We need a support for the far, undriven end of the ball screws our customers put in small routers and positioning tables. The motor end already takes all the thrust. This one has to hold the screw radially and let it grow as it warms. Screws are 14 or 16 mm, up to 1.5 m long, and can run 40 K warmer than the frame, with the support itself reaching 60 °C. Builders also set their end plates up to 2 mm out either way. Count on 300 N radial at 3,000 rpm, on the shorter screws, for 10,000 hours without regreasing, and 1.5 kN at standstill when somebody drops a vice on the screw. Chips and dust, yes; flood coolant, no. It mustn't rust in a year on the shelf.

The screw ends in a journal 10 mm in diameter (-0.005 to -0.012) and 11 mm long, up to a square shoulder. Anything else to be cut in that length is yours to specify. The end plate is at least 10 mm thick, with a sharp-edged 34 H7 bore and four M4 threads on a 42 mm circle, on the diagonals. Our ring gauge for that pilot is 34 g6, so please make it pass. Nothing may stick out on the nut side of the plate. Behind it, the way cover leaves a space 48 mm square and 8 mm deep, screw heads included; only the screw's own end can go further, through a 20 mm hole in the cover.

We'll make about 6,000 a year in batches of 500, and I want each under €12 to make, bought parts included. We're a turning and milling shop. The lathe holds IT7 and no better, and the one cylindrical grinder is always busy, so don't send it work it needn't do.

## Design

**What the screw end asks for**

The support carries radial load only: 300 N running and 1.5 kN at rest. Steel grows about 11.5 millionths per kelvin, so 1,500 mm × 40 K gives 0.69 mm. With 2 mm of mounting error, the screw end can sit 2.7 mm from its nominal place. The support must carry it fully at both ends of that range.

**Rolling or plain**

A bronze bush on the journal would be cheapest and would float by itself. Over the full 11 mm, 300 N / (10 × 11) is 2.7 MPa. At 3,000 rpm the journal runs at 1.6 m/s, so the product is 4.3 MPa·m/s, more than twice what an oiled bronze bush normally stands. It has to be a rolling bearing.

I compare three stock ball bearings with a 10 mm bore:

- The 61900, 22 × 6 mm, has a static rating of about 1.27 kN, below the 1.5 kN load.
- The 6200, 30 × 9 mm, leaves only 2 mm of wall inside a 34 mm pilot, for capacity we don't need.
- The 6000, 26 × 8 mm, is rated 4.55 kN dynamic and 1.96 kN static. Its life is (4,550 / 300)³ = 3,490 million turns, or 19,400 hours at 3,000 rpm. It leaves a 4 mm boss wall.

I take the 6000 with a steel shield on each side, greased for life. Rubber seals would keep coolant out, but there is none, and they drag. The shields stand 0.35 mm clear of the inner ring.

**Where the float happens**

The load stays still while the screw turns, so every point of the inner ring passes under it. A loose ring there would creep round the journal. The outer ring sees a standing load and tolerates a sliding fit. The inner ring is therefore held on the journal and the outer ring slides in the housing.

The screw's shoulder bears on the inner ring from the nut side. Behind the bearing, 3 mm of journal remains, too short for a lock nut. A DIN 471 snap ring, 10 × 1, fits a groove 9.6 mm in diameter and 1.15 mm wide, starting 8 mm from the shoulder. That leaves 1.85 mm of journal behind it. A 16 mm shoulder overlaps the shield, but the shield's flat field lies 0.3 mm below the ring's face, so they don't touch.

**A bore with no stop**

A shoulder and a cover would keep the bearing in the housing, at the cost of a stepped bore, more parts and less travel. The screw already positions the bearing, so I leave the bore plain and open at both ends. It can be finished in one pass.

The bore is 15 mm long and the bearing 8 mm wide, which gives (15 − 8) / 2 = 3.5 mm each way before the bearing stands out. At that point the ring's cylindrical part is still wholly on the bore, because its 0.5 mm chamfer is larger than the bore's 0.4 mm one.

The bore is 26 H7. With the bearing's own tolerance of 0 to −0.009 mm, the play is 0 to 0.030 mm. An aluminium housing would add about 0.011 mm at 60 °C (11 millionths × 26 × 40) and give the hard ring a soft surface to slide on. I choose C45 steel.

**Fitting between plate and way cover**

The 15 mm divides at the plate's face into an 8 mm boss inside the plate and a 7 mm flange behind it. With the bearing centred, the load line is 0.5 mm inside the plate.

M4 socket heads are 4 mm high and would break the 8 mm limit if they stood on the flange. They go into counterbores 8 mm across and 4 mm deep, with 3 mm of steel under them. On the 42 mm circle the counterbores reach a 50 mm diameter, so a plain round flange can't fit in the 48 mm space. I turn the rim to 52 mm, which leaves 1 mm outside the counterbores, and mill four flats to 42 mm. A full 42 mm square would measure 59 mm over its corners and need thicker bar.

**Seating on a sharp-edged bore**

An ordinary corner radius at the boss root would hold the flange off the plate. A relief takes the corner out: 0.3 mm into the boss and 0.08 mm into the seating face. At the 34 mm diameter, where the plate's edge lies, its floor is still 0.04 mm below the face.

The relief leaves a neck 33.4 mm across with a 3.7 mm wall. Its area is 344 mm², so 1.5 kN gives an average shear of 4.4 MPa, against a yield strength above 300 MPa. The pilot and the bearing set this wall, not strength.

Four M4 screws at 3 N·m pull about 3.75 kN each. At a friction of 0.1 the joint only just reaches 1.5 kN, so I don't count on friction. If it slips, the boss meets the plate's bore within 0.05 mm and carries the load.

**Making the housing**

A casting or forging would save bar, but each blank weighs only about 0.3 kg and every working face needs cutting anyway. At 6,000 a year, 55 mm bar is the cheaper start.

- **Turning:** boss, seating face, relief, rim and bore are cut in one chucking, so they run true to each other. The part is then reversed for the back.
- **Milling:** flats, holes, counterbores and edge breaks are cut from the back. The part is turned over to chamfer the holes and the flange's edge on the seating face.
- **Grinding:** the lathe can hold the H7 bore but not the g6 boss, so only the boss is ground. It sits on a mandrel in the bore, and the wheel runs out into the relief.
- **Finish:** hot black oxide and oil. It adds about a micron, so the fits need no masking. An 8 micron zinc coat would use up the boss's whole 0.016 mm tolerance.

The boss end has a 0.5 mm radius to lead it into the plate.

**Assembly**

Wash and gauge the housing, then oil it all over, bore included, because washing strips the film that keeps rust off. Push the bearing in squarely from the boss end, by its outer ring, to mid-depth. Check that it turns and slides, and pack the snap ring loose with it.

On the machine, the builder pushes the bearing out of the housing and fits it on the journal, with the snap ring behind it. The housing then slides over the bearing into the plate. The builder runs the nut to this end to centre the unit, then tightens the screws crosswise.

**Check against the brief**

- **Running life:** met by calculation, 19,400 hours against 10,000. Grease life in dust is to be tested.
- **1.5 kN at rest:** met. The bearing is rated 1.96 kN and the housing is far below yield.
- **Growth and mounting error:** travel met, 3.5 mm each way against 2.7 mm. Free sliding when hot isn't shown: an outer ring 40 K warmer than the housing grows 0.012 mm, and the tightest fit has no play. The temperature difference must be measured, and the bore opened to 26 F7 if the ring can bind.
- **Space behind the plate:** met. The flange is 42 mm across its flats and 7 mm thick, with the heads flush. At 2.7 mm of travel the snap ring stands up to 0.35 mm behind the flange, still inside the 8 mm. The journal's end stands 2.2 mm behind it and uses the hole in the cover.
- **Nut side:** met, an 8 mm boss in a 10 mm plate, with M4 screws no longer than 12 mm.
- **Pilot gauge:** met on the drawing, 33.975 to 33.991 mm. Every housing is gauged.
- **Flat seating on a sharp bore:** met, the relief clears the plate's edge by 0.04 mm.
- **Chips and dust:** to be tested. The shields have a gap and would not stop coolant.
- **Shelf rust:** to be tested. It depends on the oil film.
- **€12:** not costed. Bought parts, bar and machine time must be priced for batches of 500 before release. The stock bearing, the plain bore, the bar blank and the single ground diameter serve it.

Two weaknesses stay open. Off the machine only the oiled fit holds the bearing, and a thumb can push it out: the bore lets go 10.6 mm from the middle. The packing must hold it in, and isn't designed yet. The journal tolerance also allows the inner ring up to 0.012 mm of play, so it may creep under load, and the snap ring doesn't clamp it. The buyer must be asked for a larger journal or for leave to bond the ring on.

design.py (build123d, millimetres) builds the pieces and their assembly, and ends with product, the parts list, where each made piece names the folder of its shop programs. Its other words: bodies: what moves as one, the first standing still; joints: a tree, each at 0 in the pose drawn; holds_by: the pair that keeps a setting, or hand, or load; lifted: off the floor for this move; order: each copy with the way it comes from, and how far; show: about six seconds of the product at work; comes_out: pulls right out; beside: lies by the product; part_of: the larger machine; yearly: how many are made in a year; spec: the ratings, loads, sizes and flows of such a product.

FILE: design.py
"""Flanged floating-end ball screw support, size FF12."""

from build123d import *


# Bearing 6000ZZ (ISO 15), bought complete and greased
JOURNAL_D = 10
BEARING_D = 26
BEARING_W = 8
RING_CHAMFER = 0.5
RECESS_CHAMFER = 0.3  # outer ring, round the shields
FACE_BREAK = 0.1  # inner ring, round its faces
INNER_FACE_D = 13.5
INNER_LAND_D = 15
OUTER_LAND_D = 21
BALLS = 7
BALL_D = 4.76  # 3/16 inch
BALL_CIRCLE = 18
RACE_R = 0.52 * BALL_D
CAGE_W = 2
CAGE_T = 0.3  # each half
POCKET_PLAY = 0.05
SHIELD_D = 22.8
SHIELD_BORE = 14.2
SHIELD_T = 0.2
SHIELD_SEAT = 1.2  # under the ring's face
FIELD_D = 19.3  # the shield's flat field
FIELD_H = 0.9  # above the seat
FIELD_ROUND = 0.8
CHANNEL_D = 20.4
BEAD_D = 1.1  # the shield's rolled rim
NOTCHES = 11
NOTCH_W = 0.35
NOTCH_ANGLE = 28

# Housing
LENGTH = 15
FLANGE_T = 7
FLANGE_W = 42
FLANGE_D = 52
BOSS_D = 34 - 0.017  # middle of 34 g6 (ISO 286), for an end plate bored 34 H7
BORE_D = BEARING_D + 0.01  # middle of 26 H7 (ISO 286): the outer ring slides in it
BOSS_ROUND = 0.5
CHAMFER = 0.4  # mouths of the bore and the bolt holes
EDGE_BREAK = 0.2  # both sides of the flange
RELIEF_W = 1.4
RELIEF_R = 0.5
RELIEF_NECK = 0.3  # into the boss, for the grinding wheel's run-out
RELIEF_DEPTH = 0.08  # into the seating face, as far as a round insert clears
BOLTS = 4
BOLT_CIRCLE = 42
BOLT_ANGLE = 45
HOLE_D = 4.5  # M4 clearance (ISO 273)
CBORE_D = 8  # for ISO 4762 M4 heads
CBORE_DEPTH = 4
FLOAT = (LENGTH - BEARING_W) / 2  # the bearing's working travel each way from the middle
PUSH_OUT = FLOAT + BEARING_W - CHAMFER - RING_CHAMFER  # each way, until the chamfers meet and the bore lets go

# Snap ring DIN 471 10 x 1, for the 9.6 x 1.15 groove in the screw's journal
CLIP_BORE = 9.3  # free
CLIP_T = 1
CLIP_BACK = 1.8
CLIP_TIP = 1
CLIP_LUG = 3.3
CLIP_EYE = 1.5
CLIP_GAP = 0.8
CLIP_LUG_ANGLE = 16

UPWARD = (Align.CENTER, Align.CENTER, Align.MIN)


def make_housing():
    with BuildPart() as housing:
        # Flange: a turned disc with four flats
        with BuildSketch():
            Circle(FLANGE_D / 2)
            Rectangle(FLANGE_W, FLANGE_W, mode=Mode.INTERSECT)
        extrude(amount=FLANGE_T)
        chamfer(housing.edges().filter_by(Plane.XY), EDGE_BREAK)

        # Pilot boss
        Cylinder(BOSS_D / 2, LENGTH, align=UPWARD)
        fillet(housing.edges().sort_by(Axis.Z)[-1], BOSS_ROUND)

        # Relief at the boss root: it takes the whole corner out, so that an end plate with a sharp bore seats flat
        with BuildSketch(Plane.XZ):
            with Locations((BOSS_D / 2 - RELIEF_NECK, FLANGE_T - RELIEF_DEPTH)):
                SlotOverall(RELIEF_W, 2 * RELIEF_R, align=Align.MIN)
                with Locations((RELIEF_R, RELIEF_R)):
                    Rectangle(RELIEF_W, 2 * RELIEF_R, rotation=45, align=(Align.MIN, Align.CENTER))
        revolve(axis=Axis.Z, mode=Mode.SUBTRACT)

        # Plain through bore with no stop for the bearing
        Hole(BORE_D / 2)
        chamfer(housing.edges(Select.LAST).filter_by(GeomType.CIRCLE), CHAMFER)

        # Bolt holes, chamfered on the seating face
        with Locations((0, 0, FLANGE_T)), PolarLocations(BOLT_CIRCLE / 2, BOLTS, BOLT_ANGLE):
            CounterSinkHole(HOLE_D / 2, HOLE_D / 2 + CHAMFER, counter_sink_angle=90)

        # Counterbores in the back
        with PolarLocations(BOLT_CIRCLE / 2, BOLTS, BOLT_ANGLE):
            Cylinder(CBORE_D / 2, CBORE_DEPTH, align=UPWARD, mode=Mode.SUBTRACT)
            Cone(CBORE_D / 2 + EDGE_BREAK, CBORE_D / 2, EDGE_BREAK, align=UPWARD, mode=Mode.SUBTRACT)
    return housing.part


def make_outer_ring():
    with BuildPart() as ring:
        Cylinder(BEARING_D / 2, BEARING_W)
        chamfer(ring.edges().filter_by(GeomType.CIRCLE), RING_CHAMFER)
        Hole(OUTER_LAND_D / 2)
        # Raceway, and the shields' grooves as plain seats
        with Locations((0, 0, BEARING_W / 2), (0, 0, -BEARING_W / 2)):
            Cylinder(SHIELD_D / 2, 2 * SHIELD_SEAT, mode=Mode.SUBTRACT)
        mouths = ring.edges(Select.LAST).filter_by(GeomType.CIRCLE).sort_by(Axis.Z)
        chamfer([mouths.first, mouths.last], RECESS_CHAMFER)
        Torus((BALL_CIRCLE + BALL_D) / 2 - RACE_R, RACE_R, mode=Mode.SUBTRACT)
    return ring.part


def make_inner_ring():
    with BuildPart() as ring:
        Cylinder(INNER_FACE_D / 2, BEARING_W)
        chamfer(ring.edges().filter_by(GeomType.CIRCLE), FACE_BREAK)
        Cylinder(INNER_LAND_D / 2, BEARING_W - 2 * SHIELD_SEAT)
        Hole(JOURNAL_D / 2)
        chamfer(ring.edges(Select.LAST).filter_by(GeomType.CIRCLE), RING_CHAMFER)
        # Raceway
        Torus((BALL_CIRCLE - BALL_D) / 2 + RACE_R, RACE_R, mode=Mode.SUBTRACT)
    return ring.part


def make_ball():
    with BuildPart() as ball:
        Sphere(BALL_D / 2)
    return ball.part


def make_cage():
    with BuildPart() as cage:
        # Two riveted wavy halves as one piece
        Cylinder(OUTER_LAND_D / 2, 2 * CAGE_T)
        with PolarLocations(BALL_CIRCLE / 2, BALLS):
            Sphere(BALL_D / 2 + POCKET_PLAY + CAGE_T)
            Sphere(BALL_D / 2 + POCKET_PLAY, mode=Mode.SUBTRACT)
        Cylinder((BALL_CIRCLE + CAGE_W) / 2, BEARING_W, mode=Mode.INTERSECT)
        Hole((BALL_CIRCLE - CAGE_W) / 2)
    return cage.part


def make_shield():
    bead_r = (SHIELD_D - BEAD_D) / 2
    face = [(SHIELD_BORE / 2, FIELD_H), (FIELD_D / 2, FIELD_H), (CHANNEL_D / 2, SHIELD_T), (bead_r, SHIELD_T)]
    with BuildPart() as shield:
        # Notched rim, curled from the strip and drawn as a solid bead
        with Locations((0, 0, BEAD_D / 2)):
            Torus(bead_r, BEAD_D / 2)
            with PolarLocations(bead_r, NOTCHES, NOTCH_ANGLE):
                Box(2 * BEAD_D, NOTCH_W, 2 * BEAD_D, mode=Mode.SUBTRACT)

        # Flat field and pressed channel
        with BuildSketch(Plane.XZ) as profile:
            Polygon(*face, *[(r, z - SHIELD_T) for r, z in reversed(face)], align=None)
            fillet(profile.vertices().group_by(Axis.X)[1], FIELD_ROUND)
        revolve(axis=Axis.Z)
    return shield.part


def make_snap_ring():
    with BuildPart() as clip:
        with BuildSketch():
            with Locations(((CLIP_TIP - CLIP_BACK) / 2, 0)):
                Circle((CLIP_BORE + CLIP_BACK + CLIP_TIP) / 2)
            # Lugs for the pliers
            with PolarLocations((CLIP_BORE + CLIP_LUG) / 2, 2, -CLIP_LUG_ANGLE, 2 * CLIP_LUG_ANGLE, endpoint=True):
                Circle(CLIP_LUG / 2)
                Circle(CLIP_EYE / 2, mode=Mode.SUBTRACT)
            Circle(CLIP_BORE / 2, mode=Mode.SUBTRACT)
            Rectangle(CLIP_BORE, CLIP_GAP, align=(Align.MIN, Align.CENTER), mode=Mode.SUBTRACT)
        extrude(amount=CLIP_T)
    return clip.part


if __name__ == "__main__":
    middle = Pos(0, 0, LENGTH / 2)
    seat = Pos(0, 0, BEARING_W / 2 - SHIELD_SEAT)
    beside = Rot(0, 0, BOLT_ANGLE) * Pos(0, FLANGE_D / 2 + CLIP_BORE / 2 + 2 * CLIP_TIP, 0)
    shield, ball = make_shield(), make_ball()
    assembly = Compound(children=[
        Location() * make_housing(),  # Housing-1
        middle * make_outer_ring(),  # Bearing outer ring-1
        middle * make_inner_ring(),  # Bearing inner ring-1
        middle * seat * shield,  # Bearing shield-1
        middle * Rot(180, 0, 0) * seat * shield,  # Bearing shield-2
        middle * make_cage(),  # Bearing cage-1
        *[middle * place * ball for place in PolarLocations(BALL_CIRCLE / 2, BALLS)],  # Bearing ball
        beside * make_snap_ring(),  # Snap ring-1
    ])

BEARING = "deep groove ball bearing 6000ZZ 10 x 26 x 8"
HARD = {"bought": BEARING, "material": "bearing steel 100Cr6", "finish": "steel"}
OUTER = ["Bearing outer ring-1", "Bearing shield-1", "Bearing shield-2"]
ROLLING = ["Bearing cage-1", *[f"Bearing ball-{n + 1}" for n in range(BALLS)]]
CAGE_RATIO = (1 - BALL_D / BALL_CIRCLE) / 2
SCREW_AXIS = {"at": [0, 0, LENGTH / 2], "axis": [0, 0, 1]}

product = {
    "name": "Ball screw floating end support FF12",
    "yearly": 6000,
    "part_of": "ball screw axis",
    "pieces": {
        "Housing": {"folder": "housing", "material": "steel C45", "finish": "blackened steel"},
        "Bearing outer ring": HARD,
        "Bearing inner ring": HARD,
        "Bearing ball": HARD,
        "Bearing cage": {"bought": BEARING, "material": "steel DC01", "finish": "steel"},
        "Bearing shield": {"bought": BEARING, "material": "steel DC01", "finish": "nickel"},
        "Snap ring": {"bought": "external retaining ring DIN 471 10 x 1", "material": "spring steel", "finish": "blackened steel"},
    },
    "bodies": {"housing": ["Housing-1"], "outer ring": OUTER, "cage": ROLLING, "inner ring": ["Bearing inner ring-1"]},
    "joints": [
        # The machine's screw, not drawn, holds the bearing and moves it as it warms and cools
        # Off the machine and in the hand it pushes out at either end, and the outer ring can turn in the bore
        {"name": "float", "type": "slide", "on": "housing", "moves": "outer ring", **SCREW_AXIS,
         "range": [-PUSH_OUT, PUSH_OUT], "comes_out": True, "lifted": True, "holds_by": "load"},
        {"name": "screw", "type": "hinge", "on": "outer ring", "moves": "inner ring", **SCREW_AXIS},
        {"name": "cage", "type": "hinge", "on": "outer ring", "moves": "cage", **SCREW_AXIS},
    ],
    "order": [
        {"put": ["Housing-1"]},
        {"put": [*OUTER, *ROLLING, "Bearing inner ring-1"], "from": [0, 0, 1], "travel": LENGTH},
        {"put": ["Snap ring-1"], "from": [0, 0, 1], "travel": LENGTH},
    ],
    "beside": ["Snap ring-1"],  # packed loose, for the machine builder to fit on the screw
    "show": [{"move": {"screw": turned, "cage": turned * CAGE_RATIO, "float": place}, "seconds": seconds}
             for turned, place, seconds in [(720, FLOAT, 1.5), (2160, -FLOAT, 3), (2880, 0, 1.5)]],
    "spec": {
        "size": [FLANGE_W, FLANGE_W, LENGTH],  # without the loose snap ring
        "grams": 100,
        "mates": [["Housing-1", "FK 10"], ["Housing-1", "PCD 42"], ["Housing-1", "housing seat 6000"],
                  ["Bearing inner ring-1", "bearing 6000"]],
        # The bearing's static radial rating
        "loads": [{"on": "Bearing inner ring-1", "newtons": 1960, "way": [1, 0, 0], "at": SCREW_AXIS["at"]}],
    },
}
